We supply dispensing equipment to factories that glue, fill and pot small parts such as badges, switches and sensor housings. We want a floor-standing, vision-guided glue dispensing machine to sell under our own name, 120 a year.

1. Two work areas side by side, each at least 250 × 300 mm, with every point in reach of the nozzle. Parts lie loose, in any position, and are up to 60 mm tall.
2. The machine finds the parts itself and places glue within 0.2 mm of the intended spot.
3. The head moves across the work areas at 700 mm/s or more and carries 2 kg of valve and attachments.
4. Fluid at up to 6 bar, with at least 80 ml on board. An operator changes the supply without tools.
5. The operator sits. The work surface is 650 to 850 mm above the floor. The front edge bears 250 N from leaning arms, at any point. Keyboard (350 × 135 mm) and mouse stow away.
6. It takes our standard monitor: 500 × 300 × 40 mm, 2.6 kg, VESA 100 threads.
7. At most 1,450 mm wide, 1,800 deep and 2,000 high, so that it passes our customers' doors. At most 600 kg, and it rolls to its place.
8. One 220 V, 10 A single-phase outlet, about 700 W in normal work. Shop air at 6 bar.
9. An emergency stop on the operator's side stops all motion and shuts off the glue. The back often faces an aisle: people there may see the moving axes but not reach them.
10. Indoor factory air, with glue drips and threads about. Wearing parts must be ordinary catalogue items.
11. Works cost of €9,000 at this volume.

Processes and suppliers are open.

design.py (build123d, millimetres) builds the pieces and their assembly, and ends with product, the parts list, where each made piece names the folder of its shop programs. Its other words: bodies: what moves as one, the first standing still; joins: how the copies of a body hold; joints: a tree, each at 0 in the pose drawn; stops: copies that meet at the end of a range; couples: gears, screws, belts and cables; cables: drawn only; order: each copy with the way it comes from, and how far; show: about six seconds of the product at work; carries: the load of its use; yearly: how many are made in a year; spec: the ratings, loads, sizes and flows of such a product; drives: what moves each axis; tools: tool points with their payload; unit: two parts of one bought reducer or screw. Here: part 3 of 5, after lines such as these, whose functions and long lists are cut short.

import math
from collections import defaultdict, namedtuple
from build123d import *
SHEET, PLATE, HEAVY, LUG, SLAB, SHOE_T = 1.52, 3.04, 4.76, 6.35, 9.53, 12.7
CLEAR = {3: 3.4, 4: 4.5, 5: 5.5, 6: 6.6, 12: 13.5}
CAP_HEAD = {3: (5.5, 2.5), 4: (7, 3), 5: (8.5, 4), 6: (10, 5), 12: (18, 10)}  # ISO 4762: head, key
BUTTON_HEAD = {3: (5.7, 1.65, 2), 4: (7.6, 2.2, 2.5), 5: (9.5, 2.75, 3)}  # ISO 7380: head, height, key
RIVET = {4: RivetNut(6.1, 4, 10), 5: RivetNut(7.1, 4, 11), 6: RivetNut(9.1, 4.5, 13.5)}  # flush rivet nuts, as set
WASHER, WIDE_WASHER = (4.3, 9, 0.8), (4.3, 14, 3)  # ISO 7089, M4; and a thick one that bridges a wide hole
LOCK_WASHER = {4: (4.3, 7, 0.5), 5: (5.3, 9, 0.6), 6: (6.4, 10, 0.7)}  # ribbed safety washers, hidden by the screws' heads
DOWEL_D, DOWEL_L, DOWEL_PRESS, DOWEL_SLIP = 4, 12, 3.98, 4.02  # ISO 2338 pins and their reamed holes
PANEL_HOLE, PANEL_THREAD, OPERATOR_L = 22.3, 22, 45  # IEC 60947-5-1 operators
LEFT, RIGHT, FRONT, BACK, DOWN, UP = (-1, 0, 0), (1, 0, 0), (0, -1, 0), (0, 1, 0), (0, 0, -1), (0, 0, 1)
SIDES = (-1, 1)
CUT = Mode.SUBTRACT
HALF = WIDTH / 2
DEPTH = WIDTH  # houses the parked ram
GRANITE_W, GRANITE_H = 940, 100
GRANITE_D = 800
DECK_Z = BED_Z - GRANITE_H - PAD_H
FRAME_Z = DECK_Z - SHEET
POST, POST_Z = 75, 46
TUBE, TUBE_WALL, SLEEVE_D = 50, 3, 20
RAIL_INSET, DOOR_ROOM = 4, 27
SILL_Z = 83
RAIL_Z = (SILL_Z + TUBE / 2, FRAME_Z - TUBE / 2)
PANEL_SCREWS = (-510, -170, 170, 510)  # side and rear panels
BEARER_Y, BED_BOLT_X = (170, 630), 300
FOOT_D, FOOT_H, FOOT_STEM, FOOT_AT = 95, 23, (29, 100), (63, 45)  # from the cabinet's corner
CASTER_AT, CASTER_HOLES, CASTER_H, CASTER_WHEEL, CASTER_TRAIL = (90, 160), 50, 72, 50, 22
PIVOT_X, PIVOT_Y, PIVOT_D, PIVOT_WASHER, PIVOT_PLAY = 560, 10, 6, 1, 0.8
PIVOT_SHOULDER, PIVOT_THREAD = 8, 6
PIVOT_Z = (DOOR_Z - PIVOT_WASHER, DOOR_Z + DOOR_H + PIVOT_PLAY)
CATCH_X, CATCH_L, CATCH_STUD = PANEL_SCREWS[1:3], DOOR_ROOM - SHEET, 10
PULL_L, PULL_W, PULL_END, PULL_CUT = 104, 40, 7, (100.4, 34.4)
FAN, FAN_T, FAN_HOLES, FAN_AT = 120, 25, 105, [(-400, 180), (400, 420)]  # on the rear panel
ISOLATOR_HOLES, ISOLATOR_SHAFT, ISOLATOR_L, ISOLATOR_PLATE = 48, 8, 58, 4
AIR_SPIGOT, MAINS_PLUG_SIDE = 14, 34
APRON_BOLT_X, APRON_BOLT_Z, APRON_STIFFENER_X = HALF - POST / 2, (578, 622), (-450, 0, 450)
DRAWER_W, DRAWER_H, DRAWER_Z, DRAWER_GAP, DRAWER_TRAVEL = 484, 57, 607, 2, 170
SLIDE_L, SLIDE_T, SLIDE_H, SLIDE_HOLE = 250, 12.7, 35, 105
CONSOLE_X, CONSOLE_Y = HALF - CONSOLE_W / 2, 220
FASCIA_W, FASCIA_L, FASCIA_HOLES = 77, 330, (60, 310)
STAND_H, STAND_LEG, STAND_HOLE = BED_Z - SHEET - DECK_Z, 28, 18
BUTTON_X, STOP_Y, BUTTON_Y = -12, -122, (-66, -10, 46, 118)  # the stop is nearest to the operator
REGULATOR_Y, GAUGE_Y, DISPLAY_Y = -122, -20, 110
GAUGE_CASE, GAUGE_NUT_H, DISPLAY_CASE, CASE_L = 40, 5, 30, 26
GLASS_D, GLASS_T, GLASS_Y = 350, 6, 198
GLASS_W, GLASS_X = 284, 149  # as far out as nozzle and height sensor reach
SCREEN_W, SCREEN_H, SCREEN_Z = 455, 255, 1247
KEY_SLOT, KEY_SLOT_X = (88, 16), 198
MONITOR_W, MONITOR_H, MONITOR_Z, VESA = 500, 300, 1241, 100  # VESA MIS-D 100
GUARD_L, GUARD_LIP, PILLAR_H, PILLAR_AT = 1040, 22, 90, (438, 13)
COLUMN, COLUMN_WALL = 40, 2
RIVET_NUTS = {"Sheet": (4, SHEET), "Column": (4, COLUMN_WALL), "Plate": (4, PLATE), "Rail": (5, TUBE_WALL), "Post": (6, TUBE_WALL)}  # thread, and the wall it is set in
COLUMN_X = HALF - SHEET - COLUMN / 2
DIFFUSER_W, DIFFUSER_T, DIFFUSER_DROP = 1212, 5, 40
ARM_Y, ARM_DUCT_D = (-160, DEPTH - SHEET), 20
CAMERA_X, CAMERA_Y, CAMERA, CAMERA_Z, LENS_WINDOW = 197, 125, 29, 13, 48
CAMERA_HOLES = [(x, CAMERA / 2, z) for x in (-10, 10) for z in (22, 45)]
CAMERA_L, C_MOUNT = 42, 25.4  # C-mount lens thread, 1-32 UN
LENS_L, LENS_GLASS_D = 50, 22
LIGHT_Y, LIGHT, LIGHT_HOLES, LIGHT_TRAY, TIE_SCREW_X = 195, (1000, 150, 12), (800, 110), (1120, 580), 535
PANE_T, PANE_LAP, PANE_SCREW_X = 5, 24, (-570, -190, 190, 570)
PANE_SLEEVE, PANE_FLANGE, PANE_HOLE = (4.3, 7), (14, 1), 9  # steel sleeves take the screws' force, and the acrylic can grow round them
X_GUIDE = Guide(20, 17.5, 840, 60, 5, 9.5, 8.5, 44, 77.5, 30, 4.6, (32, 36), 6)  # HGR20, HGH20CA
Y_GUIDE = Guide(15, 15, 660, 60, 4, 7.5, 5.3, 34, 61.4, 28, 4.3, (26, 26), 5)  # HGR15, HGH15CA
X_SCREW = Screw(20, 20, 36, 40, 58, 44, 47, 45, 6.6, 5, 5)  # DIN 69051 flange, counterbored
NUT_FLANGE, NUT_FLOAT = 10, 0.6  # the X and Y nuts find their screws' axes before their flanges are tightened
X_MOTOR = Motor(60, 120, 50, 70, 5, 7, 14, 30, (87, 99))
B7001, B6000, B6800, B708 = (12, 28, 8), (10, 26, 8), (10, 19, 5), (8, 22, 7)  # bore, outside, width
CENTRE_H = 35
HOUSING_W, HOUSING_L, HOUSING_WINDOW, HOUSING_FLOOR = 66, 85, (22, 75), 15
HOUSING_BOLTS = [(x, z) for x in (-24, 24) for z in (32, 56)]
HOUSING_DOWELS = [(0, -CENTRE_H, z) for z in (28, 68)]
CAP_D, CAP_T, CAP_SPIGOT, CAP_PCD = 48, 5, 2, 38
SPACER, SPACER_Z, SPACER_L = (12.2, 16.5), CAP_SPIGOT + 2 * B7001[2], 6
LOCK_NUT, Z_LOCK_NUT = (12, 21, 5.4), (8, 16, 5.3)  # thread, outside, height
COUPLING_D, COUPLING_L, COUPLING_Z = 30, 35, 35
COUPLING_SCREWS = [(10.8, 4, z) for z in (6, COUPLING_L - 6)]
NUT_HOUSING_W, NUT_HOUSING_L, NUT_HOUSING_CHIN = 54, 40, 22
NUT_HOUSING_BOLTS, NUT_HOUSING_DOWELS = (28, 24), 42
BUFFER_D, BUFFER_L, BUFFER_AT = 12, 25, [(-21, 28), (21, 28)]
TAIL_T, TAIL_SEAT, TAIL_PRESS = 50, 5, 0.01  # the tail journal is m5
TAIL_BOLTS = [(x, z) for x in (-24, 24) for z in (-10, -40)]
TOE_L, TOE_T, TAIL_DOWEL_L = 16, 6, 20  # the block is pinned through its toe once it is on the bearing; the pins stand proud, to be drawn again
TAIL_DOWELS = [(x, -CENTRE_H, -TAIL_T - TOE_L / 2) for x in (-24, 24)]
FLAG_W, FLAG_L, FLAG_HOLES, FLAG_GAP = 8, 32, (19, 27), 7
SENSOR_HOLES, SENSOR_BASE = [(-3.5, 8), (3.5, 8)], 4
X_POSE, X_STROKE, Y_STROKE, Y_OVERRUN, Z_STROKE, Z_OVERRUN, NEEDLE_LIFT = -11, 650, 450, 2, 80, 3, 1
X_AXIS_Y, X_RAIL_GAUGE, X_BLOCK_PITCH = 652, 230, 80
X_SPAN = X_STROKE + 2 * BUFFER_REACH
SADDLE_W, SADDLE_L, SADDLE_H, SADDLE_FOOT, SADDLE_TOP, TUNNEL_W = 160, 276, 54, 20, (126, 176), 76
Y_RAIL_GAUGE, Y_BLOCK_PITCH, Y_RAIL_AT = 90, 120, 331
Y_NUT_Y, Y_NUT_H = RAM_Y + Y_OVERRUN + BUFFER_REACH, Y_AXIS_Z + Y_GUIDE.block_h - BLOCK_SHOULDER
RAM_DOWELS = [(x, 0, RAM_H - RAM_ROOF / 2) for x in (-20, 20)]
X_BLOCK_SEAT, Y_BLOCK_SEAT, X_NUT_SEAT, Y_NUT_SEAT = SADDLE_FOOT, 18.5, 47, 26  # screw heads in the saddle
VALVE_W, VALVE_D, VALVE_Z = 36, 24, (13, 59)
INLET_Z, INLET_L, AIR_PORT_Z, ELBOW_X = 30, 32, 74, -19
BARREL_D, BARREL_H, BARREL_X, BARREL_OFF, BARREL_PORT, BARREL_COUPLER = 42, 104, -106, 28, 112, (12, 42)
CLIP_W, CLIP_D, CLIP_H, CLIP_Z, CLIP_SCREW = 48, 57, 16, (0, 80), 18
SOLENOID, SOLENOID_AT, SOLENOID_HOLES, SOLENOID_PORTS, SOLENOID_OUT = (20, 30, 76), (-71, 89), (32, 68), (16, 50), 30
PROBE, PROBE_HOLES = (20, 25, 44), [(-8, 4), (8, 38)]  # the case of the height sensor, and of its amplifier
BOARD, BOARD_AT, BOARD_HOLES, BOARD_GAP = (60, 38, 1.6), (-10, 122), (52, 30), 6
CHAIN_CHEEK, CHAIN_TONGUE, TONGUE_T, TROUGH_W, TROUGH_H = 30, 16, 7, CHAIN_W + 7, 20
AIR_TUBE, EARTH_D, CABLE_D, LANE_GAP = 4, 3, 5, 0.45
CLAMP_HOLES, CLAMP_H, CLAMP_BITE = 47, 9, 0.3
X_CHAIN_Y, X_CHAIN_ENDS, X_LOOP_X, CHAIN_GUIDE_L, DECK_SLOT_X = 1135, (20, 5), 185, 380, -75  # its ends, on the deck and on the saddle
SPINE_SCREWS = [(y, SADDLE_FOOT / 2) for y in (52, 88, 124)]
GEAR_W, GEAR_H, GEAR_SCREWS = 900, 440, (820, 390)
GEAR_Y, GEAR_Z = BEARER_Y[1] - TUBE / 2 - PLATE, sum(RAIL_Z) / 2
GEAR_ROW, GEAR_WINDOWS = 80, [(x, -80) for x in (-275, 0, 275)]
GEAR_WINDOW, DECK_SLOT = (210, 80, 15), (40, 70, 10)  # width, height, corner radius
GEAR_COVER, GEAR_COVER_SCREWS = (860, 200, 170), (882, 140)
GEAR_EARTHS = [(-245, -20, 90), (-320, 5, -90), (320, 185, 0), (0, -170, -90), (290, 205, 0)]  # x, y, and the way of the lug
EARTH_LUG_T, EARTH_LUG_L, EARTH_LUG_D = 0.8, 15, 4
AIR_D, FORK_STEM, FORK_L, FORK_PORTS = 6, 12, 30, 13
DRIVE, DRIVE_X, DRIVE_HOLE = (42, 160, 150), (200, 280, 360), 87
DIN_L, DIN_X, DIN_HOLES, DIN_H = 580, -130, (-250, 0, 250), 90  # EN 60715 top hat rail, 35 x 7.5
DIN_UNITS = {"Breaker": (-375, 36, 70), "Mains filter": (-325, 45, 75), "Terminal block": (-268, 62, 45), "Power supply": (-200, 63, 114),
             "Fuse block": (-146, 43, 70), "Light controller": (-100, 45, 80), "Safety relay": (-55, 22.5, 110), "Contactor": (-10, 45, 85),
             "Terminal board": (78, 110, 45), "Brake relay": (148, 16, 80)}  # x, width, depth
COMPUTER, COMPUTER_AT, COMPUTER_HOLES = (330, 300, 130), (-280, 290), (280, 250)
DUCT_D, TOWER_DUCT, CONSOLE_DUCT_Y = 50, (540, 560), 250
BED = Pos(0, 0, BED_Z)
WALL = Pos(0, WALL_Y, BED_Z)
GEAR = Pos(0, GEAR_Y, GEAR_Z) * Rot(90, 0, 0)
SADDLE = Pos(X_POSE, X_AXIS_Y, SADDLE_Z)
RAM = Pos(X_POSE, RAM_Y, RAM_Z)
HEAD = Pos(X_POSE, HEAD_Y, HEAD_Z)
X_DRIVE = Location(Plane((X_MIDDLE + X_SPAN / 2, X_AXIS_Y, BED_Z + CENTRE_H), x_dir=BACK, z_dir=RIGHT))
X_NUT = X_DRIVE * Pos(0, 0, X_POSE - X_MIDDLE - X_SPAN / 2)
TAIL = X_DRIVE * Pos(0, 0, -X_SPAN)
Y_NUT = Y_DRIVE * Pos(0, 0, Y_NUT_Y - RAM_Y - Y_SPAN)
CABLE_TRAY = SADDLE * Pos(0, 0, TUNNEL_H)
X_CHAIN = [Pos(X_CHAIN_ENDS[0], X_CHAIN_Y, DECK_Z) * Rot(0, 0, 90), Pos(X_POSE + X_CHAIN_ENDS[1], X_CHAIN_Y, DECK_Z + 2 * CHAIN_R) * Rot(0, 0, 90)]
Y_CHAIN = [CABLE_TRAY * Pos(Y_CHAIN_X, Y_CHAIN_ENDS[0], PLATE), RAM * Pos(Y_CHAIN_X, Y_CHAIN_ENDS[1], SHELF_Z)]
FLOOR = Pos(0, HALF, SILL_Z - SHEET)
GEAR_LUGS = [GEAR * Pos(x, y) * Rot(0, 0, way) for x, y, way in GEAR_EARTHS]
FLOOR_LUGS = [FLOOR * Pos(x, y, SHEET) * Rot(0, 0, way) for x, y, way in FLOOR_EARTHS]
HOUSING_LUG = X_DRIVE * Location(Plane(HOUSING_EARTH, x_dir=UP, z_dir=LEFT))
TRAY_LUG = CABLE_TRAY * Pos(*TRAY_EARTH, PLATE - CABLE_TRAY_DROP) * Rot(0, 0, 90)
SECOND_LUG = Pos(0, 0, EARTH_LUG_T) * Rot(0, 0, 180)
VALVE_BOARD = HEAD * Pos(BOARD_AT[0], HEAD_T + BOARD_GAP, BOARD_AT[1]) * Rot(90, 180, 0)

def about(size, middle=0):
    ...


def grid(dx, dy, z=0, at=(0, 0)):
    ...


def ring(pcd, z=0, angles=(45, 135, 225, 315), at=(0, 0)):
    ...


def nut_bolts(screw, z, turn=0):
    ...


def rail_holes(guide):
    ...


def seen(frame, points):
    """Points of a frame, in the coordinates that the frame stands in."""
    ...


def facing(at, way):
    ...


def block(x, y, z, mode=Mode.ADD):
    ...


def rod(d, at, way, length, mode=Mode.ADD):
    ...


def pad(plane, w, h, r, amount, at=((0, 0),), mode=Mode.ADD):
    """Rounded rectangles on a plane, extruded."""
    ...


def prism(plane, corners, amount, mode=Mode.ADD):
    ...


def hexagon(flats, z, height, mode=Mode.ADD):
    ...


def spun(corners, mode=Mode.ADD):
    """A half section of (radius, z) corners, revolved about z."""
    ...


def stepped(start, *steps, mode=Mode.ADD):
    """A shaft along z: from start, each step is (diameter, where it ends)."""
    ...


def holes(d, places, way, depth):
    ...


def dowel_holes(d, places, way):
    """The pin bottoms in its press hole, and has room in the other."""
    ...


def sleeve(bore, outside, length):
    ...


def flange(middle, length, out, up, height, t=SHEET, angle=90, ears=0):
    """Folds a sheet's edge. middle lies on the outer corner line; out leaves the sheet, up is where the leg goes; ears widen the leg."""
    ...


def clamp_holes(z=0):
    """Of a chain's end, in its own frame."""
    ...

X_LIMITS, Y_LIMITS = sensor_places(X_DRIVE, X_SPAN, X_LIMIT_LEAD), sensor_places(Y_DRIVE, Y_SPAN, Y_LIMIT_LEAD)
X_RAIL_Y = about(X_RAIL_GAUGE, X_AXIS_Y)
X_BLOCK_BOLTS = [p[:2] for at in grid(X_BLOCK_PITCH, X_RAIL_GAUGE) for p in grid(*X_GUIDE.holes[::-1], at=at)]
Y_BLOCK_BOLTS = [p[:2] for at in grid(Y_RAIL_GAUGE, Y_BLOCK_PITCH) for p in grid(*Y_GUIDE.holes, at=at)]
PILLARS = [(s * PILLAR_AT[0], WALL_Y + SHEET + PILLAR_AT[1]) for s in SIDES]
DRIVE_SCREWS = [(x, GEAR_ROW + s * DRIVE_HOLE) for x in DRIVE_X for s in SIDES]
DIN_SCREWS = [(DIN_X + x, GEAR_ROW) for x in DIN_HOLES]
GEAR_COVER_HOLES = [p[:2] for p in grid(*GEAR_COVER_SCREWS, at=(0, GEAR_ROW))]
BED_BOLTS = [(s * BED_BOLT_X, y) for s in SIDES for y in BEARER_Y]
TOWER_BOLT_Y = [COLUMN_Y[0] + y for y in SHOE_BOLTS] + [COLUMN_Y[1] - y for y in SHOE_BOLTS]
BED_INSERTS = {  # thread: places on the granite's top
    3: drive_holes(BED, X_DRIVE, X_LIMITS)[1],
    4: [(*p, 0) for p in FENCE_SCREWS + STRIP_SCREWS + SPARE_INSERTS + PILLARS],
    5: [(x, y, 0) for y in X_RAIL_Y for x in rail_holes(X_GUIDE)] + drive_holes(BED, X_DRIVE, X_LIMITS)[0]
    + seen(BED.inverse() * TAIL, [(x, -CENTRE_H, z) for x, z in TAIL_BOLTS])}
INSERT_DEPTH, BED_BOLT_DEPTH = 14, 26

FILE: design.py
def make_valve_nozzle():
    with BuildPart() as nozzle:
        spun([(0.5, 0), (1, 0), (2.5, 5), (5, 6), (5, VALVE_Z[0]), (0.75, VALVE_Z[0])])
    return nozzle.part


def make_valve_inlet():
    """Luer lock (ISO 80369-7) to a 6 mm hose."""
    with BuildPart() as inlet:
        rod(10, (-VALVE_W / 2, 0, INLET_Z), LEFT, 18)
        rod(8, (-VALVE_W / 2, 0, INLET_Z), LEFT, INLET_L)
        holes(3, [(-VALVE_W / 2, 0, INLET_Z)], LEFT, INLET_L)
    return inlet.part


def make_valve_elbow():
    with BuildPart() as elbow:
        rod(7, (0, 0, AIR_PORT_Z), LEFT, -ELBOW_X)
        rod(12, (ELBOW_X, 0, AIR_PORT_Z - 5), UP, 10)
        holes(18, [(0, 0, VALVE_Z[1])], UP, 30)
        holes(3, [(0, 0, AIR_PORT_Z)], LEFT, -ELBOW_X)
        holes(4, [(ELBOW_X, 0, AIR_PORT_Z - 2)], UP, 7)
    return elbow.part


def make_barrel():
    """A pressure barrel: air enters its cap by a quick coupler behind, and the fluid leaves by a dip tube at the front."""
    with BuildPart() as barrel:
        stepped(0, (BARREL_D, BARREL_H), (30, BARREL_PORT + 7))
        rod(BARREL_D + 5, (0, 0, CLIP_Z[1] + CLIP_H), UP, 3)  # the collar rests on the upper clip
        rod(BARREL_COUPLER[0], (0, 0, BARREL_PORT), BACK, BARREL_COUPLER[1])
        holes(BARREL_D - 6, [(0, 0, 3)], UP, BARREL_H - 8)
        rod(6, (0, -7, 6), UP, BARREL_H - 6)
        holes(3, [(0, -7, 6)], UP, BARREL_PORT - 4)
        holes(3, [(0, 7, BARREL_H - 6)], UP, BARREL_PORT - BARREL_H + 8)
        for s in SIDES:
            holes(2.8, [(0, s * 7, BARREL_PORT)], (0, s, 0), BARREL_COUPLER[1])
    return barrel.part


def make_solenoid_valve():
    w, d, h = SOLENOID
    with BuildPart() as valve:
        block(about(w), (-d, 0), (0, 42))
        pad(Plane.XY.offset(42), w, d - 4, 2, h - 42, [(0, 2 - d / 2)])
        rod(9, (0, -d, SOLENOID_OUT), FRONT, 8)
        holes(3, [(0, 0, z) for z in SOLENOID_HOLES], FRONT, 7)
    return valve.part


def make_sensor_amplifier():
    with BuildPart() as case:
        pad(Plane.YZ, PROBE[1], PROBE[2], 2, PROBE[0], [(0, PROBE[2] / 2)])
        holes(3.2, [(0, *p) for p in PROBE_HOLES], RIGHT, PROBE[0])
    return case.part


def make_height_sensor():
    with BuildPart() as sensor:
        add(make_sensor_amplifier())
        block(about(8, PROBE[0] / 2), about(16), (0, 0.5), CUT)  # the beam's window
    return sensor.part


def make_air_fork():
    """Its stem plugs into a port at z = 0; two tubes plug in below."""
    with BuildPart() as fork:
        pad(Plane.XY, FORK_PORTS + 12, 12, 5, -FORK_L)
        rod(AIR_D, (0, 0, 0), UP, FORK_STEM)
    return fork.part


def make_filter_regulator():
    """G1/4 inlet at the side; the outlet passes the panel."""
    with BuildPart() as unit:
        block(about(44), about(40), (0, 44))
        rod(36, (0, -20, 22), FRONT, 70)
        rod(30, (0, 20, 22), BACK, 38)
        rod(38, (0, 0, 44), UP, 16)
        rod(12, (0, 0, 0), DOWN, AIR_SPIGOT)
        holes(AIR_D, [(0, 0, -AIR_SPIGOT)], UP, FORK_STEM)
        holes(13.2, [(22, 0, 22)], LEFT, 11)
        holes(4, [(x, 0, 0) for x in about(30)], UP, 8)
    return unit.part


# ================================================================ bought bed, cabinet and control parts
def make_granite():
    with BuildPart() as slab:
        block(about(GRANITE_W), (0, GRANITE_D), (-GRANITE_H, 0))
        chamfer(slab.edges().group_by(Axis.Z)[-1] + slab.edges().filter_by(Axis.Z), 2)
        for m, places in BED_INSERTS.items():
            holes(m, places, DOWN, INSERT_DEPTH)
        dowel_holes(DOWEL_SLIP, seen(BED.inverse() * X_DRIVE, HOUSING_DOWELS) + seen(BED.inverse() * TAIL, TAIL_DOWELS), DOWN)
        holes(12, [(*p, -GRANITE_H) for p in BED_BOLTS], UP, BED_BOLT_DEPTH)
    return slab.part


def make_glass():
    with BuildPart() as pane:
        pad(Plane.XY, GLASS_W, GLASS_D, 3, GLASS_T)
    return pane.part


def make_foot():
    with BuildPart() as foot:
        spun([(0, 0), (FOOT_D / 2, 0), (FOOT_D / 2, 13), (15, FOOT_H), (0, FOOT_H)])
        fillet(foot.edges().filter_by(GeomType.CIRCLE).sort_by(Axis.Z)[1], 14)
        hexagon(22, FOOT_H, FOOT_STEM[0] - FOOT_H)
        stepped(FOOT_STEM[0], (16, FOOT_STEM[1]))
    return foot.part


def make_caster_fork():
    """The top plate bears on z = 0."""
    axle = (-CASTER_TRAIL, CASTER_WHEEL / 2 - CASTER_H)
    with BuildPart() as fork:
        pad(Plane.XY, CASTER_HOLES + 16, CASTER_HOLES + 16, 6, -3)
        rod(48, (0, 0, -3), DOWN, 12)
        for x in (-16, 13):
            prism(Plane.YZ.offset(x), [(-17, -14), (axle[0] - 9, axle[1]), (axle[0] - 5, axle[1] - 8), (axle[0] + 8, axle[1] - 8), (17, -14)], 3)
        rod(8, (-16, *axle), RIGHT, 32)
        holes(CLEAR[6], grid(CASTER_HOLES, CASTER_HOLES), DOWN, 3)
    return fork.part


def make_caster_wheel():
    hub = (-12.5, -CASTER_TRAIL, CASTER_WHEEL / 2 - CASTER_H)
    with BuildPart() as wheel:
        rod(CASTER_WHEEL, hub, RIGHT, 25)
        fillet(wheel.edges().filter_by(GeomType.CIRCLE), 3)
        holes(8.05, [hub], RIGHT, 25)
    return wheel.part


def make_pull():
    """The sheet's outer face is z = 0."""
    length = PULL_L - 2 * PULL_END
    with BuildPart() as pull:
        block(about(length), about(PULL_W), (0, 2))
        block(about(length), about(PULL_CUT[1] - 0.4), (-13, 0))
        pad(Plane.YZ.offset(-length / 2), 30, 11.5, 4, length, [(0, -5.75)], CUT)
        block(about(length), (-15, 5), (-5, 2), CUT)
    return pull.part


def make_pull_end():
    """An end cap with a sprung barb; the origin is where it meets the pull."""
    wall = PULL_CUT[0] / 2 - (PULL_L / 2 - PULL_END)
    with BuildPart() as cap:
        block((0, PULL_END), about(PULL_W), (0, 2.4))
        block((0, 2), about(PULL_CUT[1] - 0.4), (-13, 0))
        prism(Plane.XZ.offset(-6), [(2, -13), (wall - 0.1, -13), (wall - 0.1, -5), (wall + 0.5, -SHEET), (wall - 1.3, -SHEET), (wall - 1.3, -11.8), (2, -11.8)], 12)
    return cap.part


def magnet_catch(length):
    with BuildPart() as catch:
        stepped(-CATCH_STUD, (5, 0), (16, length))
    return catch.part


def make_door_catch():
    return magnet_catch(CATCH_L)


def make_upper_catch():
    return magnet_catch(CATCH_L - HEAVY)


def make_pivot_screw():
    with BuildPart() as screw:
        stepped(-PIVOT_SHOULDER - PIVOT_THREAD, (5, -PIVOT_SHOULDER), (PIVOT_D, 0), (10, 4.5))
        hexagon(3, 2, 2.5, CUT)
    return screw.part


def make_pivot_washer():
    return sleeve(PIVOT_D + 0.2, 12, PIVOT_WASHER)


def make_slide_track():
    """The face on the rib is x = 0."""
    with BuildPart() as track:
        block((0, 11), about(SLIDE_L), about(SLIDE_H))
        block((5, 9), about(SLIDE_L), about(SLIDE_H - 4), CUT)
        block((9, 11), about(SLIDE_L), about(SLIDE_H - 12), CUT)
        block((2, 5), about(DRAWER_TRAVEL + 10), about(8), CUT)
        holes(4, [(0, s * SLIDE_HOLE, 0) for s in SIDES], RIGHT, 5)
    return track.part


def make_slide_runner():
    with BuildPart() as runner:
        block((5.05, 8.95), about(SLIDE_L), about(SLIDE_H - 4.1))
        block((8.95, SLIDE_T), about(SLIDE_L), about(SLIDE_H - 13))
        block((2.5, 5.05), about(10, DRAWER_TRAVEL / 2), about(7))
        holes(4, [(SLIDE_T, s * SLIDE_HOLE, 0) for s in SIDES], LEFT, 6)
    return runner.part


def make_keyboard():
    with BuildPart() as keyboard:
        pad(Plane.XY, 350, 135, 6, 14)
        with Locations((0, 0, 16)):
            with GridLocations(19, 20, 17, 6):
                Box(16, 16, 4)
    return keyboard.part


def make_mouse():
    with BuildPart() as mouse:
        pad(Plane.XY, 58, 100, 26, 30)
        fillet(mouse.edges().group_by(Axis.Z)[-1], 18)
    return mouse.part


def operator(*head):
    """A 22 mm panel device: its head stands on z = 0, and its threaded barrel and contacts hang below."""
    with BuildPart() as device:
        stepped(-OPERATOR_L, (20, -14), (PANEL_THREAD, 0), *head)
        fillet(device.edges().filter_by(GeomType.CIRCLE).sort_by(Axis.Z)[-1], 1)
    return device.part


def make_push_button():
    return operator((29, 10), (22, 15))


def make_stop_base():
    return operator((52, 1.5), (36, 13), (16, 17))


def make_stop_cap():
    with BuildPart() as cap:
        spun([(0, 17), (15, 17), (19, 30), (19, 37), (0, 37)])
        fillet(cap.edges().filter_by(GeomType.CIRCLE).sort_by(Axis.Z)[-1], 4)
    return cap.part


def make_gauge():
    """The bezel bears on z = 0; the port is in the middle of the back."""
    with BuildPart() as gauge:
        stepped(-OPERATOR_L, (14, -CASE_L), (GAUGE_CASE, 0), (50, 3), (42, 6))
        fillet(gauge.edges().filter_by(GeomType.CIRCLE).sort_by(Axis.Z)[-1], 1)
        holes(AIR_D, [(0, 0, -OPERATOR_L)], UP, FORK_STEM)
    return gauge.part


def make_gauge_nut():
    return bearing_nut(GAUGE_CASE, GAUGE_CASE + 8, GAUGE_NUT_H)


def make_regulator():
    """The body hangs under the plate by its neck, and has two push-in ports below."""
    with BuildPart() as regulator:
        pad(Plane.XY.offset(-SHEET), 30, 30, 3, -34)
        stepped(-SHEET, (PANEL_THREAD, 5), (12, 12))
        for x in about(FORK_PORTS):
            rod(10, (x, 0, -SHEET), DOWN, OPERATOR_L - SHEET)
        holes(AIR_TUBE, [(x, 0, -OPERATOR_L) for x in about(FORK_PORTS)], UP, FORK_STEM)
    return regulator.part


def make_pressure_display():
    with BuildPart() as display:
        pad(Plane.XY, 40, 34, 2, 3)
        pad(Plane.XY, DISPLAY_CASE, DISPLAY_CASE, 1, -CASE_L)
        rod(14, (0, 0, 0), DOWN, OPERATOR_L)
        holes(AIR_D, [(0, 0, -OPERATOR_L)], UP, FORK_STEM)
    return display.part


def make_display_clip():
    with BuildPart() as clip:
        pad(Plane.XY, DISPLAY_CASE + 6, DISPLAY_CASE + 6, 2, -10)
        pad(Plane.XY, DISPLAY_CASE, DISPLAY_CASE, 1, -10, mode=CUT)
    return clip.part


def make_isolator():
    """A cam switch, whose flange bears on the inside of the panel at z = 0."""
    with BuildPart() as switch:
        pad(Plane.XY, 60, 60, 4, -8)
        pad(Plane.XY, 46, 46, 12, -ISOLATOR_L)
        rod(ISOLATOR_SHAFT, (0, 0, 0), UP, 14)
        holes(4, grid(ISOLATOR_HOLES, ISOLATOR_HOLES), DOWN, 8)
    return switch.part

def make_isolator_handle():
    with BuildPart() as handle:
        pad(Plane.XY, 64, 64, 4, ISOLATOR_PLATE)
        rod(52, (0, 0, 0), UP, 16)
        pad(Plane.XY.offset(16), 10, 44, 3, 14)
        holes(ISOLATOR_SHAFT, [(0, 0, 0)], UP, 14)
        holes(CLEAR[4], grid(ISOLATOR_HOLES, ISOLATOR_HOLES), UP, ISOLATOR_PLATE)
    return handle.part


def make_panel_nut():
    return hex_nut(PANEL_THREAD, 26, 4)


def make_monitor():
    """The bezel's face is y = 0."""
    with BuildPart() as monitor:
        pad(Plane.XZ, MONITOR_W, MONITOR_H, 5, -18)
        pad(Plane.XZ, 340, 220, 20, -COLUMN)
        pad(Plane.XZ, SCREEN_W - 8, SCREEN_H - 8, 1, -1.5, [(0, SCREEN_Z - MONITOR_Z)], CUT)
        holes(7, [(KEY_SLOT_X + 15 * k, 0, SCREEN_Z - MONITOR_Z - (SCREEN_H + KEY_SLOT[1]) / 2) for k in range(-2, 3)], BACK, 0.6)
        holes(4, [(x, COLUMN, z) for x, z, _ in grid(VESA, VESA)], FRONT, 8)
    return monitor.part


def make_camera():
    with BuildPart() as camera:
        pad(Plane.XY.offset(CAMERA_Z), CAMERA, CAMERA, 1.5, CAMERA_L)
        holes(C_MOUNT, [(0, 0, CAMERA_Z)], UP, 5)
        holes(3, CAMERA_HOLES, FRONT, 4)
    return camera.part


def make_lens():
    with BuildPart() as lens:
        stepped(-LENS_L, (28.5, -36), (27, -30), (28.5, -16), (27.5, 0), (C_MOUNT, 4))
        stepped(-LENS_L, (LENS_GLASS_D, 6 - LENS_L), (LENS_GLASS_D - 2, 4), mode=CUT)
    return lens.part


def make_lens_glass():
    with BuildPart() as glass:
        stepped(2 - LENS_L, (LENS_GLASS_D, 6 - LENS_L))
    return glass.part


def make_led_panel():
    with BuildPart() as panel:
        pad(Plane.XY, LIGHT[0], LIGHT[1], 4, -LIGHT[2])
        holes(4, grid(*LIGHT_HOLES), DOWN, 8)
    return panel.part


def make_gear_plate():
    """Carries the switchgear on its face, z = 0."""
    with BuildPart() as plate:
        pad(Plane.XY, GEAR_W, GEAR_H, 5, -PLATE)
        pad(Plane.XY, *GEAR_WINDOW, -PLATE, GEAR_WINDOWS, CUT)
        holes(CLEAR[5], grid(*GEAR_SCREWS), DOWN, PLATE)
        holes(RIVET[4].hole, [(*p, 0) for p in DRIVE_SCREWS + DIN_SCREWS + GEAR_COVER_HOLES], DOWN, PLATE)
        holes(CLEAR[4], [(x, y, 0) for x, y, _ in GEAR_EARTHS], DOWN, PLATE)
    return plate.part


def make_gear_cover():
    """Screwed over everything that carries mains; air and leads pass above and below."""
    w, h, d = GEAR_COVER
    with BuildPart() as cover:
        block(about(w), about(h, GEAR_ROW), (d - SHEET, d))
        for s in SIDES:
            flange((s * w / 2, GEAR_ROW, d), h, (s, 0, 0), DOWN, d)
            flange((s * (w / 2 - SHEET), GEAR_ROW, 0), h, DOWN, (s, 0, 0), (GEAR_W - w) / 2 + SHEET)
        holes(CLEAR[4], [(*p, 0) for p in GEAR_COVER_HOLES], UP, SHEET)
    return cover.part


def make_servo_drive():
    with BuildPart() as drive:
        block(about(DRIVE[0]), about(DRIVE[1]), (0, DRIVE[2]))
        block(about(DRIVE[0]), about(2 * DRIVE_HOLE + 12), (0, 4))
        for y, length in ((-45, 50), (10, 36), (55, 16)):  # power terminals, command socket, display
            block(about(24), about(length, y), (DRIVE[2], DRIVE[2] + 6))
        with Locations((DRIVE[0] / 2, 0, 45)):
            with Locations(*[(0, 0, 10 * k) for k in range(-3, 4)]):
                Box(16, DRIVE[1], 5, mode=CUT)
        holes(CLEAR[4], [(0, s * DRIVE_HOLE, 0) for s in SIDES], UP, 4)
    return drive.part


def make_din_rail():
    half = [(13.5, 0), (13.5, 6.5), (17.5, 6.5), (17.5, 7.5), (12.5, 7.5), (12.5, 1)]
    with BuildPart() as rail:
        prism(Plane.YZ.offset(-DIN_L / 2), half + [(-y, z) for y, z in half[::-1]], DIN_L)
        holes(CLEAR[4], [(x, 0, 0) for x in DIN_HOLES], UP, 1)
    return rail.part


def din_unit(name):
    """A housing whose foot grips both lips of the rail."""
    _, width, depth = DIN_UNITS[name]
    with BuildPart() as unit:
        block(about(width), about(DIN_H), (3, depth - 12))
        block(about(width), about(DIN_H / 2), (3, depth))
        block(about(width), about(35), (6.5, 7.5), CUT)
        block(about(width), about(32), (3, 6.5), CUT)
    return unit.part


def make_breaker():
    return din_unit("Breaker")


def make_mains_filter():
    return din_unit("Mains filter")


def make_terminal_block():
    return din_unit("Terminal block")


def make_power_supply():
    return din_unit("Power supply")


def make_fuse_block():
    return din_unit("Fuse block")


def make_light_controller():
    return din_unit("Light controller")


def make_safety_relay():
    return din_unit("Safety relay")


def make_contactor():
    return din_unit("Contactor")


def make_terminal_board():
    return din_unit("Terminal board")


def make_brake_relay():
    return din_unit("Brake relay")


def make_computer():
    with BuildPart() as case:
        pad(Plane.XY, COMPUTER[0], COMPUTER[1], 4, COMPUTER[2])
        with Locations((-40, -COMPUTER[1] / 2, COMPUTER[2] / 2)):
            with GridLocations(14, 0, 14, 1):
                Box(6, 4, 90, mode=CUT)
        holes(4, grid(*COMPUTER_HOLES), UP, 8)
    return case.part


def make_fan():
    with BuildPart() as fan:
        pad(Plane.XY, FAN, FAN, 6, -FAN_T)
        holes(FAN - 6, [(0, 0, 0)], DOWN, FAN_T)
        rod(42, (0, 0, -2), DOWN, 23)
        with Locations((0, 0, -23.5)):
            Box(FAN - 2, 6, 3)
            Box(6, FAN - 2, 3)
        with Locations((0, 0, -11)):
            with PolarLocations(36, 7):
                Box(36, 22, 1.5, rotation=(35, 0, 0))
        holes(4.3, grid(FAN_HOLES, FAN_HOLES), DOWN, FAN_T)
    return fan.part


def make_gland():
    with BuildPart() as gland:
        stepped(-8, (16, 0), (15.2, 5.5), (21.2, 20), (16, 25))
        hexagon(19, 0, 3.5)
        holes(9, [(0, 0, -8)], UP, 33)
    return gland.part


def grommet(r, t, lip):
    """Lines a hole in a sheet whose underside is z = 0."""
    with BuildPart() as rubber:
        spun([(r - 2, -2), (r + lip, -2), (r + lip, 0), (r, 0), (r, t), (r + lip, t), (r + lip, t + 2), (r - 2, t + 2)])
    return rubber.part


def make_deck_grommet():
    return grommet(DUCT_D / 2, SHEET, 2)


def make_arm_grommet():
    return grommet(ARM_DUCT_D / 2, COLUMN_WALL, 2)


def edge_trim(w, h, r, t):
    """The same for a window."""
    with BuildPart() as rubber:
        pad(Plane.XY, w, h, r, t)
        for z in (-2, t):
            pad(Plane.XY.offset(z), w + 4, h + 4, r + 2, 2)
        pad(Plane.XY.offset(-2), w - 4, h - 4, r - 2, t + 4, mode=CUT)
    return rubber.part


def make_slot_grommet():
    return edge_trim(*DECK_SLOT, SHEET)


def make_window_grommet():
    return edge_trim(*GEAR_WINDOW, PLATE)


def make_mains_plug():
    """GB 1002, with three blades. The cord enters at the origin."""
    with BuildPart() as plug:
        pad(Plane.ZX, MAINS_PLUG_SIDE, MAINS_PLUG_SIDE, 10, 30)
        with BuildSketch(Plane.ZX.offset(30)):
            with PolarLocations(8, 3):
                Rectangle(6.4, 1.5)
        extrude(amount=18)
    return plug.part


def make_earth_lug():
    with BuildPart() as lug:
        rod(8, (0, 0, 0), UP, EARTH_LUG_T)
        block((0, 9), about(3), (0, EARTH_LUG_T))
        rod(EARTH_LUG_D, (EARTH_LUG_L, 0, (EARTH_LUG_D + EARTH_LUG_T) / 2), LEFT, 8)
        holes(4.3, [(0, 0, 0)], UP, EARTH_LUG_T)
    return lug.part


# ================================================================ fasteners
def make_cap_screw(m, length):
    head, key = CAP_HEAD[m]
    with BuildPart() as screw:
        stepped(-length, (m, 0), (head, m))
        hexagon(key, 0.45 * m, m, CUT)
    return screw.part


def make_button_screw(m, length):
    head, height, key = BUTTON_HEAD[m]
    with BuildPart() as screw:
        with BuildSketch(Plane.XZ):
            with BuildLine():
                rim = Polyline((0.62 * key, height), (0, height), (0, -length), (m / 2, -length), (m / 2, 0), (head / 2, 0), (head / 2, 0.15 * height))
                RadiusArc(rim @ 0, rim @ 1, 0.6 * head)
            make_face()
        revolve(axis=Axis.Z)
        hexagon(key, 0.4 * height, height, CUT)
    return screw.part


def make_set_screw(m, length):
    with BuildPart() as screw:
        spun([(0, -length), (0.38 * m, -length), (m / 2, 0.12 * m - length), (m / 2, 0), (0, 0)])
        hexagon(m / 2, -m / 2, m, CUT)
    return screw.part


def dowel(length):
    with BuildPart() as pin:
        rod(DOWEL_D, (0, 0, 0), UP, length)
        chamfer(pin.edges().filter_by(GeomType.CIRCLE), 0.4)
    return pin.part


def make_dowel():
    return dowel(DOWEL_L)


def make_tail_dowel():
    return dowel(TAIL_DOWEL_L)


def make_thumb_screw():
    with BuildPart() as screw:
        stepped(-7, (4, 0), (8, 10), (12, 16))
    return screw.part


def make_barrel_screw():
    with BuildPart() as screw:
        stepped(-10, (4, 0), (10, 5))
    return screw.part


def hex_nut(m, flats, height):
    with BuildPart() as nut:
        hexagon(flats, 0, height)
        holes(m, [(0, 0, 0)], UP, height)
    return nut.part


def make_foot_nut():
    return hex_nut(16, 24, 8)


def make_gland_nut():
    return hex_nut(16, 22, 5)


def bearing_nut(m, outside, height):
    with BuildPart() as nut:
        add(sleeve(m, outside, height))
        with PolarLocations(outside / 2, 4):
            Box(3, 3, 2 * height, mode=CUT)
    return nut.part


def make_lock_nut():
    return bearing_nut(*LOCK_NUT)


def make_z_lock_nut():
    return bearing_nut(*Z_LOCK_NUT)


def make_stop_nut():
    with BuildPart() as nut:
        add(hex_nut(4, 7, 3.2))
        spun([(2, 3.2), (3.3, 3.2), (2.8, 5), (2, 5)])
    return nut.part


def make_washer():
    return sleeve(*WASHER)


def make_wide_washer():
    return sleeve(*WIDE_WASHER)


def make_lock_washer(m):
    """Conical and ribbed on both faces; drawn as it sits, pressed flat."""
    return sleeve(*LOCK_WASHER[m])


def make_pane_sleeve():
    """The flange lies on the pane at z = 0."""
    with BuildPart() as bush:
        stepped(-PANE_T, (PANE_SLEEVE[1], 0), PANE_FLANGE)
        holes(PANE_SLEEVE[0], [(0, 0, -PANE_T)], UP, PANE_T + PANE_FLANGE[1])
    return bush.part


def make_rivet_nut(kind):
    """As set: flush with the face at z = 0, and bulged behind the wall."""
    m, wall = RIVET_NUTS[kind]
    hole, collar, length = RIVET[m]
    with BuildPart() as nut:
        stepped(-length, (hole, -collar), (hole + 2.4, -wall), (hole, 0))
        stepped(-length, (m, -collar), (m + 0.6, 0), mode=CUT)
    return nut.part


def pillar(m, flats, length, stud, depth):
    """A hexagon spacer with a stud below z = 0 and a thread in its top."""
    with BuildPart() as spacer:
        hexagon(flats, 0, length)
        rod(m, (0, 0, 0), DOWN, stud)
        holes(m, [(0, 0, length)], DOWN, depth)
    return spacer.part


def make_guard_pillar():
    return pillar(4, 10, PILLAR_H, 8, 10)


def make_board_pillar():
    return pillar(3, 5.5, BOARD_GAP, 5, 5)


def make_diffuser_pillar():
    with BuildPart() as spacer:
        hexagon(8, 0, DIFFUSER_DROP)
        holes(4, [(0, 0, 0)], UP, DIFFUSER_DROP)
    return spacer.part


# ================================================================ where each copy goes, in the order of assembly
# Every screw of the three axes, and each door pivot, is set with medium thread locker.
PLACES, BODIES, JOINS = defaultdict(list), defaultdict(list), []


class Bench:
    """Collects the steps of the machine, or of a group that is built aside."""

    def __init__(self, name, body="frame"):
        self.name, self.body, self.steps = name, body, []

    def copy(self, piece, place, body=None):
        PLACES[piece].append(place)
        name = f"{piece}-{len(PLACES[piece])}"
        BODIES[body or self.body].append(name)
        return name

    def step(self, names, way, travel):
        """way is where the copies come from, or a list of moves from their place outward."""
        self.steps.append({"put": names, "path": way} if isinstance(way, list) else {"put": names, "from": way, "travel": travel})
        return names

    def put(self, piece, places, way=UP, travel=150, body=None):
        return self.step([self.copy(piece, place, body) for place in (places if isinstance(places, list) else [places])], way, travel)

    def unit(self, parts, way=UP, travel=150):
        return self.step([self.copy(*part) for part in parts], way, travel)

    def screw(self, kind, frame, points, head, body=None, via=()):
        """Screws whose heads bear at the points of a frame and look toward head. via: their further moves out of a closed room."""
        way, travel = toward(frame, head), int(kind.rpartition("x")[2]) + 8
        return self.put(kind, [frame * facing(p, head) for p in points], [Vector(way) * travel, *via] if via else way, travel, body)

    def locked_screw(self, kind, frame, points, head, body=None):
        """The same on lock washers, where the grip is too short to keep a preload."""
        m = int(kind.rpartition("M")[2].partition("x")[0])
        self.put(f"Lock washer M{m}", [frame * facing(p, head) for p in points], toward(frame, head), 10, body)
        return self.screw(kind, frame, [Vector(p) + Vector(head) * LOCK_WASHER[m][2] for p in points], head, body)

    def take(self, group, way, travel=150):
        self.steps.append({"group": group.name, "steps": group.steps})
        self.step(["@" + group.name], way, travel)


def toward(frame, way):
    return tuple(round(v, 6) for v in (frame * Pos(*way)).position - frame.position)


def join(how, copies, *others):
    JOINS.extend([a, b, how] for a in copies for b in others)


def corners(z):
    """The cabinet's four corners, each with x and y pointing inward."""
    return [Pos(-HALF, 0, z), Pos(HALF, 0, z) * Rot(0, 180, 0), Pos(HALF, DEPTH, z) * Rot(0, 0, 180), Pos(-HALF, DEPTH, z) * Rot(180, 0, 0)]


def cabinet_side(turn, inset, z):
    return Pos(0, HALF, z) * Rot(0, 0, turn) * Pos(0, inset - HALF, 0)


def fit_pull(bench, place, sheet):
    ends = [("Pull end", place * Rot(0, 0, a) * Pos(PULL_L / 2 - PULL_END, 0, 0)) for a in (0, 180)]
    join("snap", bench.unit([("Pull", place), *ends], FRONT, 30)[1:], sheet)


def fit_rivet_nuts(bench, kind, frame, points, face, holder, travel=30, via=()):
    way = toward(frame, face)
    join("crimp", bench.put(f"{kind} rivet nut", [frame * facing(p, face) for p in points], [Vector(way) * travel, *via] if via else way, travel), holder)


def fit_air_fork(bench, place, unit):
    join("crimp", bench.put("Air fork", place, toward(place, DOWN), 40), unit)  # gripped by the releasable collet of a push-in port


def fit_dowels(bench, frame, points, way, holder):
    join("press", bench.put("Dowel", [frame * facing(p, way) * Pos(0, 0, -DOWEL_L / 2) for p in points], toward(frame, way), 20), *holder)


def fit_earth_studs(bench, lugs, t, path=None, twin=False):
    """A screw from behind the sheet, a toothed lug (or two) on its bare face, and a nut."""
    way = path or toward(lugs[0], UP)
    bench.put(f"Button screw M4x{(8 if t == SHEET else 10) + 2 * twin}", [lug * facing((0, 0, -t), DOWN) for lug in lugs], toward(lugs[0], DOWN), 30)
    bench.put("Earth lug", lugs, way, 30)
    if twin:
        bench.put("Earth lug", [lug * SECOND_LUG for lug in lugs], way, 30)
    bench.put("Stop nut", [lug * Pos(0, 0, (1 + twin) * EARTH_LUG_T) for lug in lugs], way, 30)


def fit_earth_lug(bench, lug):
    """The same on a thread of the piece."""
    bench.put("Earth lug", lug, toward(lug, UP), 20)
    bench.locked_screw("Button screw M4x8", lug, [(0, 0, EARTH_LUG_T)], UP)


def fit_bearing(bench, size, place, way, turning, still, travel=40):
    return bench.unit([(f"Inner ring {size}", place, turning), (f"Outer ring {size}", place, still)], way, travel)


def fit_drive_housing(bench, drive, limits, turning):
    """The housing with its bearing pair, and the two limit sensors."""
    unit, away, above = Bench(turning + " housing", bench.body), toward(drive, DOWN), toward(drive, BACK)
    housing = unit.put("Drive housing", drive)
    for k in (1, 0):  # a matched pair, back to back: the cap clamps the outer rings, the lock nut the inner ones
        fit_bearing(unit, 7001, drive * Pos(0, 0, CAP_SPIGOT + k * B7001[2]), away, turning, bench.body)
    unit.put("Bearing cap", drive, away, 30)
    unit.screw("Cap screw M4x12", drive, ring(CAP_PCD, -CAP_T), DOWN)
    fit_dowels(unit, drive, HOUSING_DOWELS, FRONT, housing)
    bench.take(unit, above)
    bench.screw("Cap screw M5x25", drive, [(x, HOUSING_FLOOR - CENTRE_H, z) for x, z in HOUSING_BOLTS], BACK)
    for place in limits:
        fit_sensor(bench, place)


def fit_sensor(bench, place):
    bench.put("Slot sensor", place, toward(place, UP), 80)
    bench.screw("Button screw M3x10", place, [(*p, SENSOR_BASE) for p in SENSOR_HOLES], UP)


def dressed_nut_housing(axis, nut, height):
    unit, flag = Bench(f"{axis} nut housing", "saddle"), nut * Pos(NUT_HOUSING_W / 2, FLAG_GAP - CENTRE_H, 0) * Rot(0, 90, 0)
    housing = unit.put(f"{axis} nut housing", nut)
    fit_dowels(unit, nut, [(x, height, 0) for x in about(NUT_HOUSING_DOWELS)], BACK, housing)
    for s in SIDES:
        unit.put("Buffer", [nut * facing((*at, s * NUT_HOUSING_L / 2), (0, 0, s)) for at in BUFFER_AT], toward(nut, (0, 0, s)), 20)
    unit.put("Flag", flag, toward(flag, UP), 40)
    unit.screw("Button screw M3x6", flag, [(0, y, SHEET) for y in FLAG_HOLES], UP)
    return unit


def fit_nut_screws(bench, screw, nut):
    """Tightened last, with the nut run up to the fixed bearing."""
    bench.screw("Cap screw M5x16", nut, nut_bolts(screw, screw.sink - NUT_FLANGE - NUT_HOUSING_L / 2), DOWN, "saddle", [toward(nut, (0, 0, -40))])


def fit_ball_screw(bench, axis, motor, drive, nut, tail, tail_at):
    """The tail bearing is pressed onto the loose screw, which then goes through the nut housing into its bearings; lock nut, coupling and motor follow."""
    turning, along, away, above = f"{axis.lower()} screw", toward(drive, UP), toward(drive, DOWN), toward(drive, BACK)
    spindle = Bench(f"{axis} spindle", bench.body)
    shaft, _ = spindle.unit([(f"{axis} screw", drive, turning), (f"{axis} nut", nut * Pos(0, 0, -NUT_HOUSING_L / 2), "saddle")])
    inner, _ = fit_bearing(spindle, tail, drive * Pos(0, 0, -tail_at), away, turning, bench.body)
    join("press", [inner], shaft)
    bench.take(spindle, away, 700)
    for piece, z in (("Bearing spacer", SPACER_Z), ("Lock nut", SPACER_Z + SPACER_L)):
        bench.put(piece, drive * Pos(0, 0, z), [Vector(along) * 36, Vector(above) * 80], body=turning)
    coupling = bench.put("Coupling", drive * Pos(0, 0, COUPLING_Z), along, 170, turning)
    mount = drive * Pos(0, 0, HOUSING_L) * Rot(0, 180, 180 * (axis == "Y"))
    _, rotor = bench.unit([(f"{axis} motor", mount), (f"{axis} rotor", mount, turning)], along, 150)
    bench.screw("Cap screw M5x16", mount, ring(motor.pcd, -motor.flange), DOWN)
    bench.screw("Cap screw M3x12", drive * Pos(0, 0, COUPLING_Z), COUPLING_SCREWS, BACK, turning, [Vector(above) * 50, (0, 700, 0)])
    join("clamp", coupling, shaft, rotor)


def fit_chain_end(bench, which, place, body, turn=0):
    bench.put(f"Chain {which} end", place, body=body)
    bench.put("Cable clamp", place * Pos(0, CHAIN_CHEEK + CHAIN_TONGUE / 2, TONGUE_T) * Rot(0, 0, turn), body=body)
    bench.screw("Cap screw M4x25", place, clamp_holes(TONGUE_T + CLAMP_H), UP, body)


def fit_operator(bench, parts, place, nut="Panel nut", height=4):
    """A panel device on the sheet's face at place, with its nut behind the sheet."""
    bench.unit([(part, place) for part in parts], UP, 60)
    bench.put(nut, place * Pos(0, 0, -SHEET - height), DOWN, 60)


def fit_gauges(plate, face):
    regulator, gauge, display = (face * Pos(0, y) for y in (REGULATOR_Y, GAUGE_Y, DISPLAY_Y))
    plate.put("Regulator", regulator, DOWN, 60)
    plate.put("Panel nut", regulator, UP, 30)
    fit_operator(plate, ["Gauge"], gauge, "Gauge nut", GAUGE_NUT_H)
    plate.put("Pressure display", display, UP, 60)
    join("clamp", plate.put("Display clip", display * Pos(0, 0, -SHEET), DOWN, 60), "Pressure display-1")
    for place, unit in ((gauge, "Gauge-1"), (display, "Pressure display-1")):
        fit_air_fork(plate, place * Pos(0, 0, -OPERATOR_L), unit)


def fit_buttons(plate, face):
    fit_operator(plate, ["Stop base", "Stop cap"], face * Pos(BUTTON_X, STOP_Y))
    for y in BUTTON_Y:
        fit_operator(plate, ["Push button"], face * Pos(BUTTON_X, y))


def build_frame(line):
    """MIG welds, stitched along the sheets."""
    posts = []
    for foot, post in zip(corners(POST_Z + SLAB / 2), ("Front post", "Front post", "Rear post", "Rear post")):
        plate = line.put("Foot plate", foot)
        posts += line.put(post, Pos(*seen(foot, [(POST / 2, POST / 2)])[0][:2], POST_Z + SLAB))
        join("weld", plate, posts[-1])
    levels, panel_rails = [], {}
    for z in RAIL_Z:
        rails = []
        for k in range(4):
            place = cabinet_side(90 * k, (RAIL_INSET if k else DOOR_ROOM) + TUBE / 2, z) * Rot(0, 180 * (k == 3), 0)
            rails += line.put("Tower rail" if k % 2 and levels else "Frame rail", place, toward(place, FRONT))
            join("weld", rails[-1:], posts[k], posts[(k + 1) % 4])
            panel_rails[rails[-1]] = place, PANEL_SCREWS if k else CATCH_X
        join("weld", line.put("Bearer", [Pos(0, y, z) for y in (BEARER_Y if levels else BEARER_Y[1:])], UP, 600), rails[1], rails[3])
        levels.append(rails)
    join("weld", line.put("Bed strut", [Pos(x, BEARER_Y[1], GEAR_Z) for x in about(GEAR_SCREWS[0])], BACK, 750), "Bearer-1", "Bearer-3")
    bolts = {"Bearer-2": BED_BOLTS[::2], "Bearer-3": BED_BOLTS[1::2], **{levels[1][2 - s]: [(s * COLUMN_X, y) for y in TOWER_BOLT_Y] for s in SIDES}}
    for member, places in bolts.items():
        join("weld", line.put("Crush sleeve", [Pos(*p, FRAME_Z - TUBE) for p in places], UP, 60), member)
    for k, place in enumerate(corners(SILL_Z - SLAB / 2)):
        join("weld", line.put("Caster plate", place, [(0, 0, -5), toward(place, (30, 30, 0)), (0, 0, -90)]), levels[0][k], levels[0][k - 1])
    for k, s in enumerate(SIDES):
        lugs = [Pos(s * PIVOT_X, PIVOT_Y, z) * Rot(0, 0, 90 - 90 * s) for z in (PIVOT_Z[0] - LUG / 2, PIVOT_Z[1] + LUG / 2)]
        lower, upper = line.put("Pivot lug", lugs, FRONT, 40)
        join("weld", [lower], f"Foot plate-{k + 1}")
        join("weld", [upper], posts[k])
    join("weld", line.put("Floor", FLOOR, DOWN, 60), *levels[0], "Bearer-1")
    deck = Bench("deck")
    deck.put("Deck", Pos(0, 0, FRAME_Z))
    stands = [Pos(s * CONSOLE_X, CONSOLE_Y, DECK_Z) * Rot(0, 0, a) * Pos(0, -FASCIA_HOLES[1] / 2 - STAND_HOLE, 0) for s in SIDES for a in (0, 180)]
    join("weld", deck.put("Console stand", stands), "Deck-1")
    guides = [Pos(X_CHAIN_ENDS[0] + CHAIN_GUIDE_L / 2, X_CHAIN_Y, DECK_Z) * Rot(0, 0, a) * Pos(0, TROUGH_W / 2) for a in (0, 180)]
    join("weld", deck.put("Chain guide", guides), "Deck-1")
    line.take(deck, UP)
    join("weld", [*levels[1], "Bearer-2", "Bearer-3"], "Deck-1")
    # After coating: rivet nuts, earth studs on masked spots, casters and feet.
    for rail, (place, screws) in panel_rails.items():
        fit_rivet_nuts(line, "Rail", place, [(x, -TUBE / 2, 0) for x in screws], FRONT, rail)
    for k, s in enumerate(SIDES):
        fit_rivet_nuts(line, "Post", Pos(s * APRON_BOLT_X, 0), [(0, 0, z) for z in APRON_BOLT_Z], FRONT, posts[k])
        fit_rivet_nuts(line, "Rail", GEAR, [(s * GEAR_SCREWS[0] / 2, y, -PLATE) for y in about(GEAR_SCREWS[1])], UP, f"Bed strut-{k + 1}", 700)
    for k, stand in enumerate(stands):
        fit_rivet_nuts(line, "Plate", stand, [(x, STAND_HOLE, STAND_H) for x in about(FASCIA_HOLES[0])], UP, f"Console stand-{k + 1}")
    fit_rivet_nuts(line, "Sheet", X_CHAIN[0], clamp_holes(), UP, "Deck-1", 150)
    line.put("Slot grommet", Pos(DECK_SLOT_X, X_CHAIN_Y, FRAME_Z))
    fit_earth_studs(line, FLOOR_LUGS, SHEET, [(0, 0, 100), (0, -1050, 0)])
    for k, corner in enumerate(corners(0)):
        caster = Pos(*seen(corner, [CASTER_AT])[0][:2], SILL_Z - SLAB) * Rot(0, 0, 180 * (k != 1))
        line.unit([("Caster fork", caster), ("Caster wheel", caster)], DOWN, 60)
        line.locked_screw("Cap screw M6x12", caster, grid(CASTER_HOLES, CASTER_HOLES, -3), DOWN)
        foot, place = Bench(f"foot {k + 1}"), Pos(*seen(corner, [FOOT_AT])[0])
        foot.put("Foot", place)
        foot.put("Foot nut", place * Pos(0, 0, POST_Z - 8))
        line.take(foot, DOWN, 80)


def build_switchgear(line):
    plate = Bench("switchgear")
    plate.put("Gear plate", GEAR)
    fit_rivet_nuts(plate, "Plate", GEAR, [(*p, 0) for p in DRIVE_SCREWS + DIN_SCREWS + GEAR_COVER_HOLES], UP, "Gear plate-1")
    plate.put("Window grommet", [GEAR * Pos(*at, -PLATE) for at in GEAR_WINDOWS], FRONT)
    fit_earth_studs(plate, GEAR_LUGS, PLATE)
    plate.put("Din rail", GEAR * Pos(DIN_X, GEAR_ROW), FRONT)
    plate.screw("Button screw M4x12", GEAR, [(*p, 1) for p in DIN_SCREWS], UP)
    for name, (x, _, _) in DIN_UNITS.items():
        join("clamp", plate.put(name, GEAR * Pos(x, GEAR_ROW), RIGHT, 900), "Din rail-1")
    plate.put("Servo drive", [GEAR * Pos(x, GEAR_ROW) for x in DRIVE_X], FRONT)
    plate.screw("Button screw M4x16", GEAR, [(*p, 4) for p in DRIVE_SCREWS], UP)
    plate.put("Gear cover", GEAR, FRONT, 200)
    plate.screw("Button screw M4x12", GEAR, [(*p, SHEET) for p in GEAR_COVER_HOLES], UP)
    line.take(plate, FRONT, 700)
    line.screw("Cap screw M5x16", GEAR, grid(*GEAR_SCREWS), UP, via=[(0, -700, 0)])
    line.put("Computer", Pos(*COMPUTER_AT, SILL_Z), [(0, 0, 60), (0, -600, 0)])
    line.locked_screw("Button screw M4x8", Pos(*COMPUTER_AT, SILL_Z), grid(*COMPUTER_HOLES, -SHEET), DOWN)


def build_x_axis(line):
    line.put("Bed pad", [Pos(*p, DECK_Z) for p in BED_BOLTS])
    line.put("Granite", BED)
    line.screw("Cap screw M12x80", Pos(0, 0, FRAME_Z - TUBE), [(*p, 0) for p in BED_BOLTS[::2]], DOWN, via=[(0, -250, 0)])
    line.screw("Cap screw M12x80", Pos(0, 0, FRAME_Z - TUBE), [(*p, 0) for p in BED_BOLTS[1::2]], DOWN, via=[(0, 750, 0)])
    rails = [BED * Pos(0, y) * Rot(0, 0, -90) for y in X_RAIL_Y]
    line.put("X rail", rails)
    line.screw("Cap screw M5x20", BED, [(x, y, X_GUIDE.h - X_GUIDE.sink_h) for y in X_RAIL_Y for x in rail_holes(X_GUIDE)], UP)
    for x in about(X_BLOCK_PITCH, X_POSE):
        line.put("X block", [rail * Pos(0, x) for rail in rails], RIGHT, 560, "saddle")
    fit_drive_housing(line, X_DRIVE, X_LIMITS, "x screw")
    fit_earth_lug(line, HOUSING_LUG)
    saddle = Bench("saddle", "saddle")
    saddle.put("Saddle", SADDLE)
    saddle.put("Y block", [SADDLE * Pos(*p) * Rot(0, 180, 0) for p in grid(Y_RAIL_GAUGE, Y_BLOCK_PITCH, SADDLE_H + Y_GUIDE.block_h)])
    saddle.screw("Cap screw M4x40", SADDLE, [(*p, Y_BLOCK_SEAT) for p in Y_BLOCK_BOLTS], DOWN)  # the left pair on its shoulder, the right pair on a gauge rail
    saddle.take(dressed_nut_housing("Y", Y_NUT, Y_NUT_H), UP)
    saddle.screw("Cap screw M5x40", SADDLE, grid(*NUT_HOUSING_BOLTS, Y_NUT_SEAT, (0, Y_NUT_Y - X_AXIS_Y)), DOWN)
    saddle.take(dressed_nut_housing("X", X_NUT, CENTRE_H), DOWN)
    saddle.screw("Cap screw M5x16", SADDLE, grid(*NUT_HOUSING_BOLTS[::-1], X_NUT_SEAT), UP)
    line.take(saddle, UP)
    line.screw("Cap screw M5x25", SADDLE, [(*p, X_BLOCK_SEAT) for p in X_BLOCK_BOLTS], UP, "saddle")
    fit_ball_screw(line, "X", X_MOTOR, X_DRIVE, X_NUT, 6000, X_SPAN + B6000[2])
    fit_nut_screws(line, X_SCREW, X_NUT)
    tail = line.put("Tail block", TAIL, LEFT)  # the outer ring floats in its seat, so that the screw can grow
    line.screw("Cap screw M5x40", TAIL, [(x, -TAIL_SEAT, z) for x, z in TAIL_BOLTS], BACK)  # snug until the pins are in
    join("press", line.put("Tail dowel", [TAIL * facing(p, BACK) * Pos(0, 0, -DOWEL_L / 2) for p in TAIL_DOWELS]), *tail)
    fit_chain_end(line, "fixed", X_CHAIN[0], "frame", 180)
    tray = Bench("cable tray", "saddle")
    tray.put("Cable tray", CABLE_TRAY)
    join("weld", tray.put("Tray spine", SADDLE * Pos(-SADDLE_W / 2 - PLATE, 0), DOWN), "Cable tray-1")
    for place in (X_CHAIN[1], Y_CHAIN[0]):
        fit_rivet_nuts(tray, "Plate", place, clamp_holes(), UP, "Cable tray-1")
    fit_earth_studs(tray, [TRAY_LUG], PLATE, twin=True)
    line.take(tray, LEFT)
    line.locked_screw("Cap screw M5x12", SADDLE, [(-SADDLE_W / 2 - PLATE, *p) for p in SPINE_SCREWS], LEFT, "saddle")
    fit_chain_end(line, "moving", X_CHAIN[1], "saddle", 180)
    fit_chain_end(line, "fixed", Y_CHAIN[0], "saddle")
    line.put("Guard pillar", [BED * Pos(*p) for p in PILLARS])
    line.put("Guard", WALL * Pos(0, SHEET, 0))
    line.locked_screw("Button screw M4x8", BED, [(*p, PILLAR_H + SHEET) for p in PILLARS], UP)


def dressed_head_plate():
    unit = Bench("head plate", "ram")
    plate = unit.put("Head plate", HEAD)
    fit_dowels(unit, RAM, RAM_DOWELS, BACK, plate)
    unit.put("Board pillar", [VALVE_BOARD * Pos(*p) for p in grid(*BOARD_HOLES, -BOARD_GAP)], BACK, 30)
    unit.put("Valve board", VALVE_BOARD, BACK)
    unit.screw("Button screw M3x6", VALVE_BOARD, grid(*BOARD_HOLES, BOARD[2]), UP)
    return unit
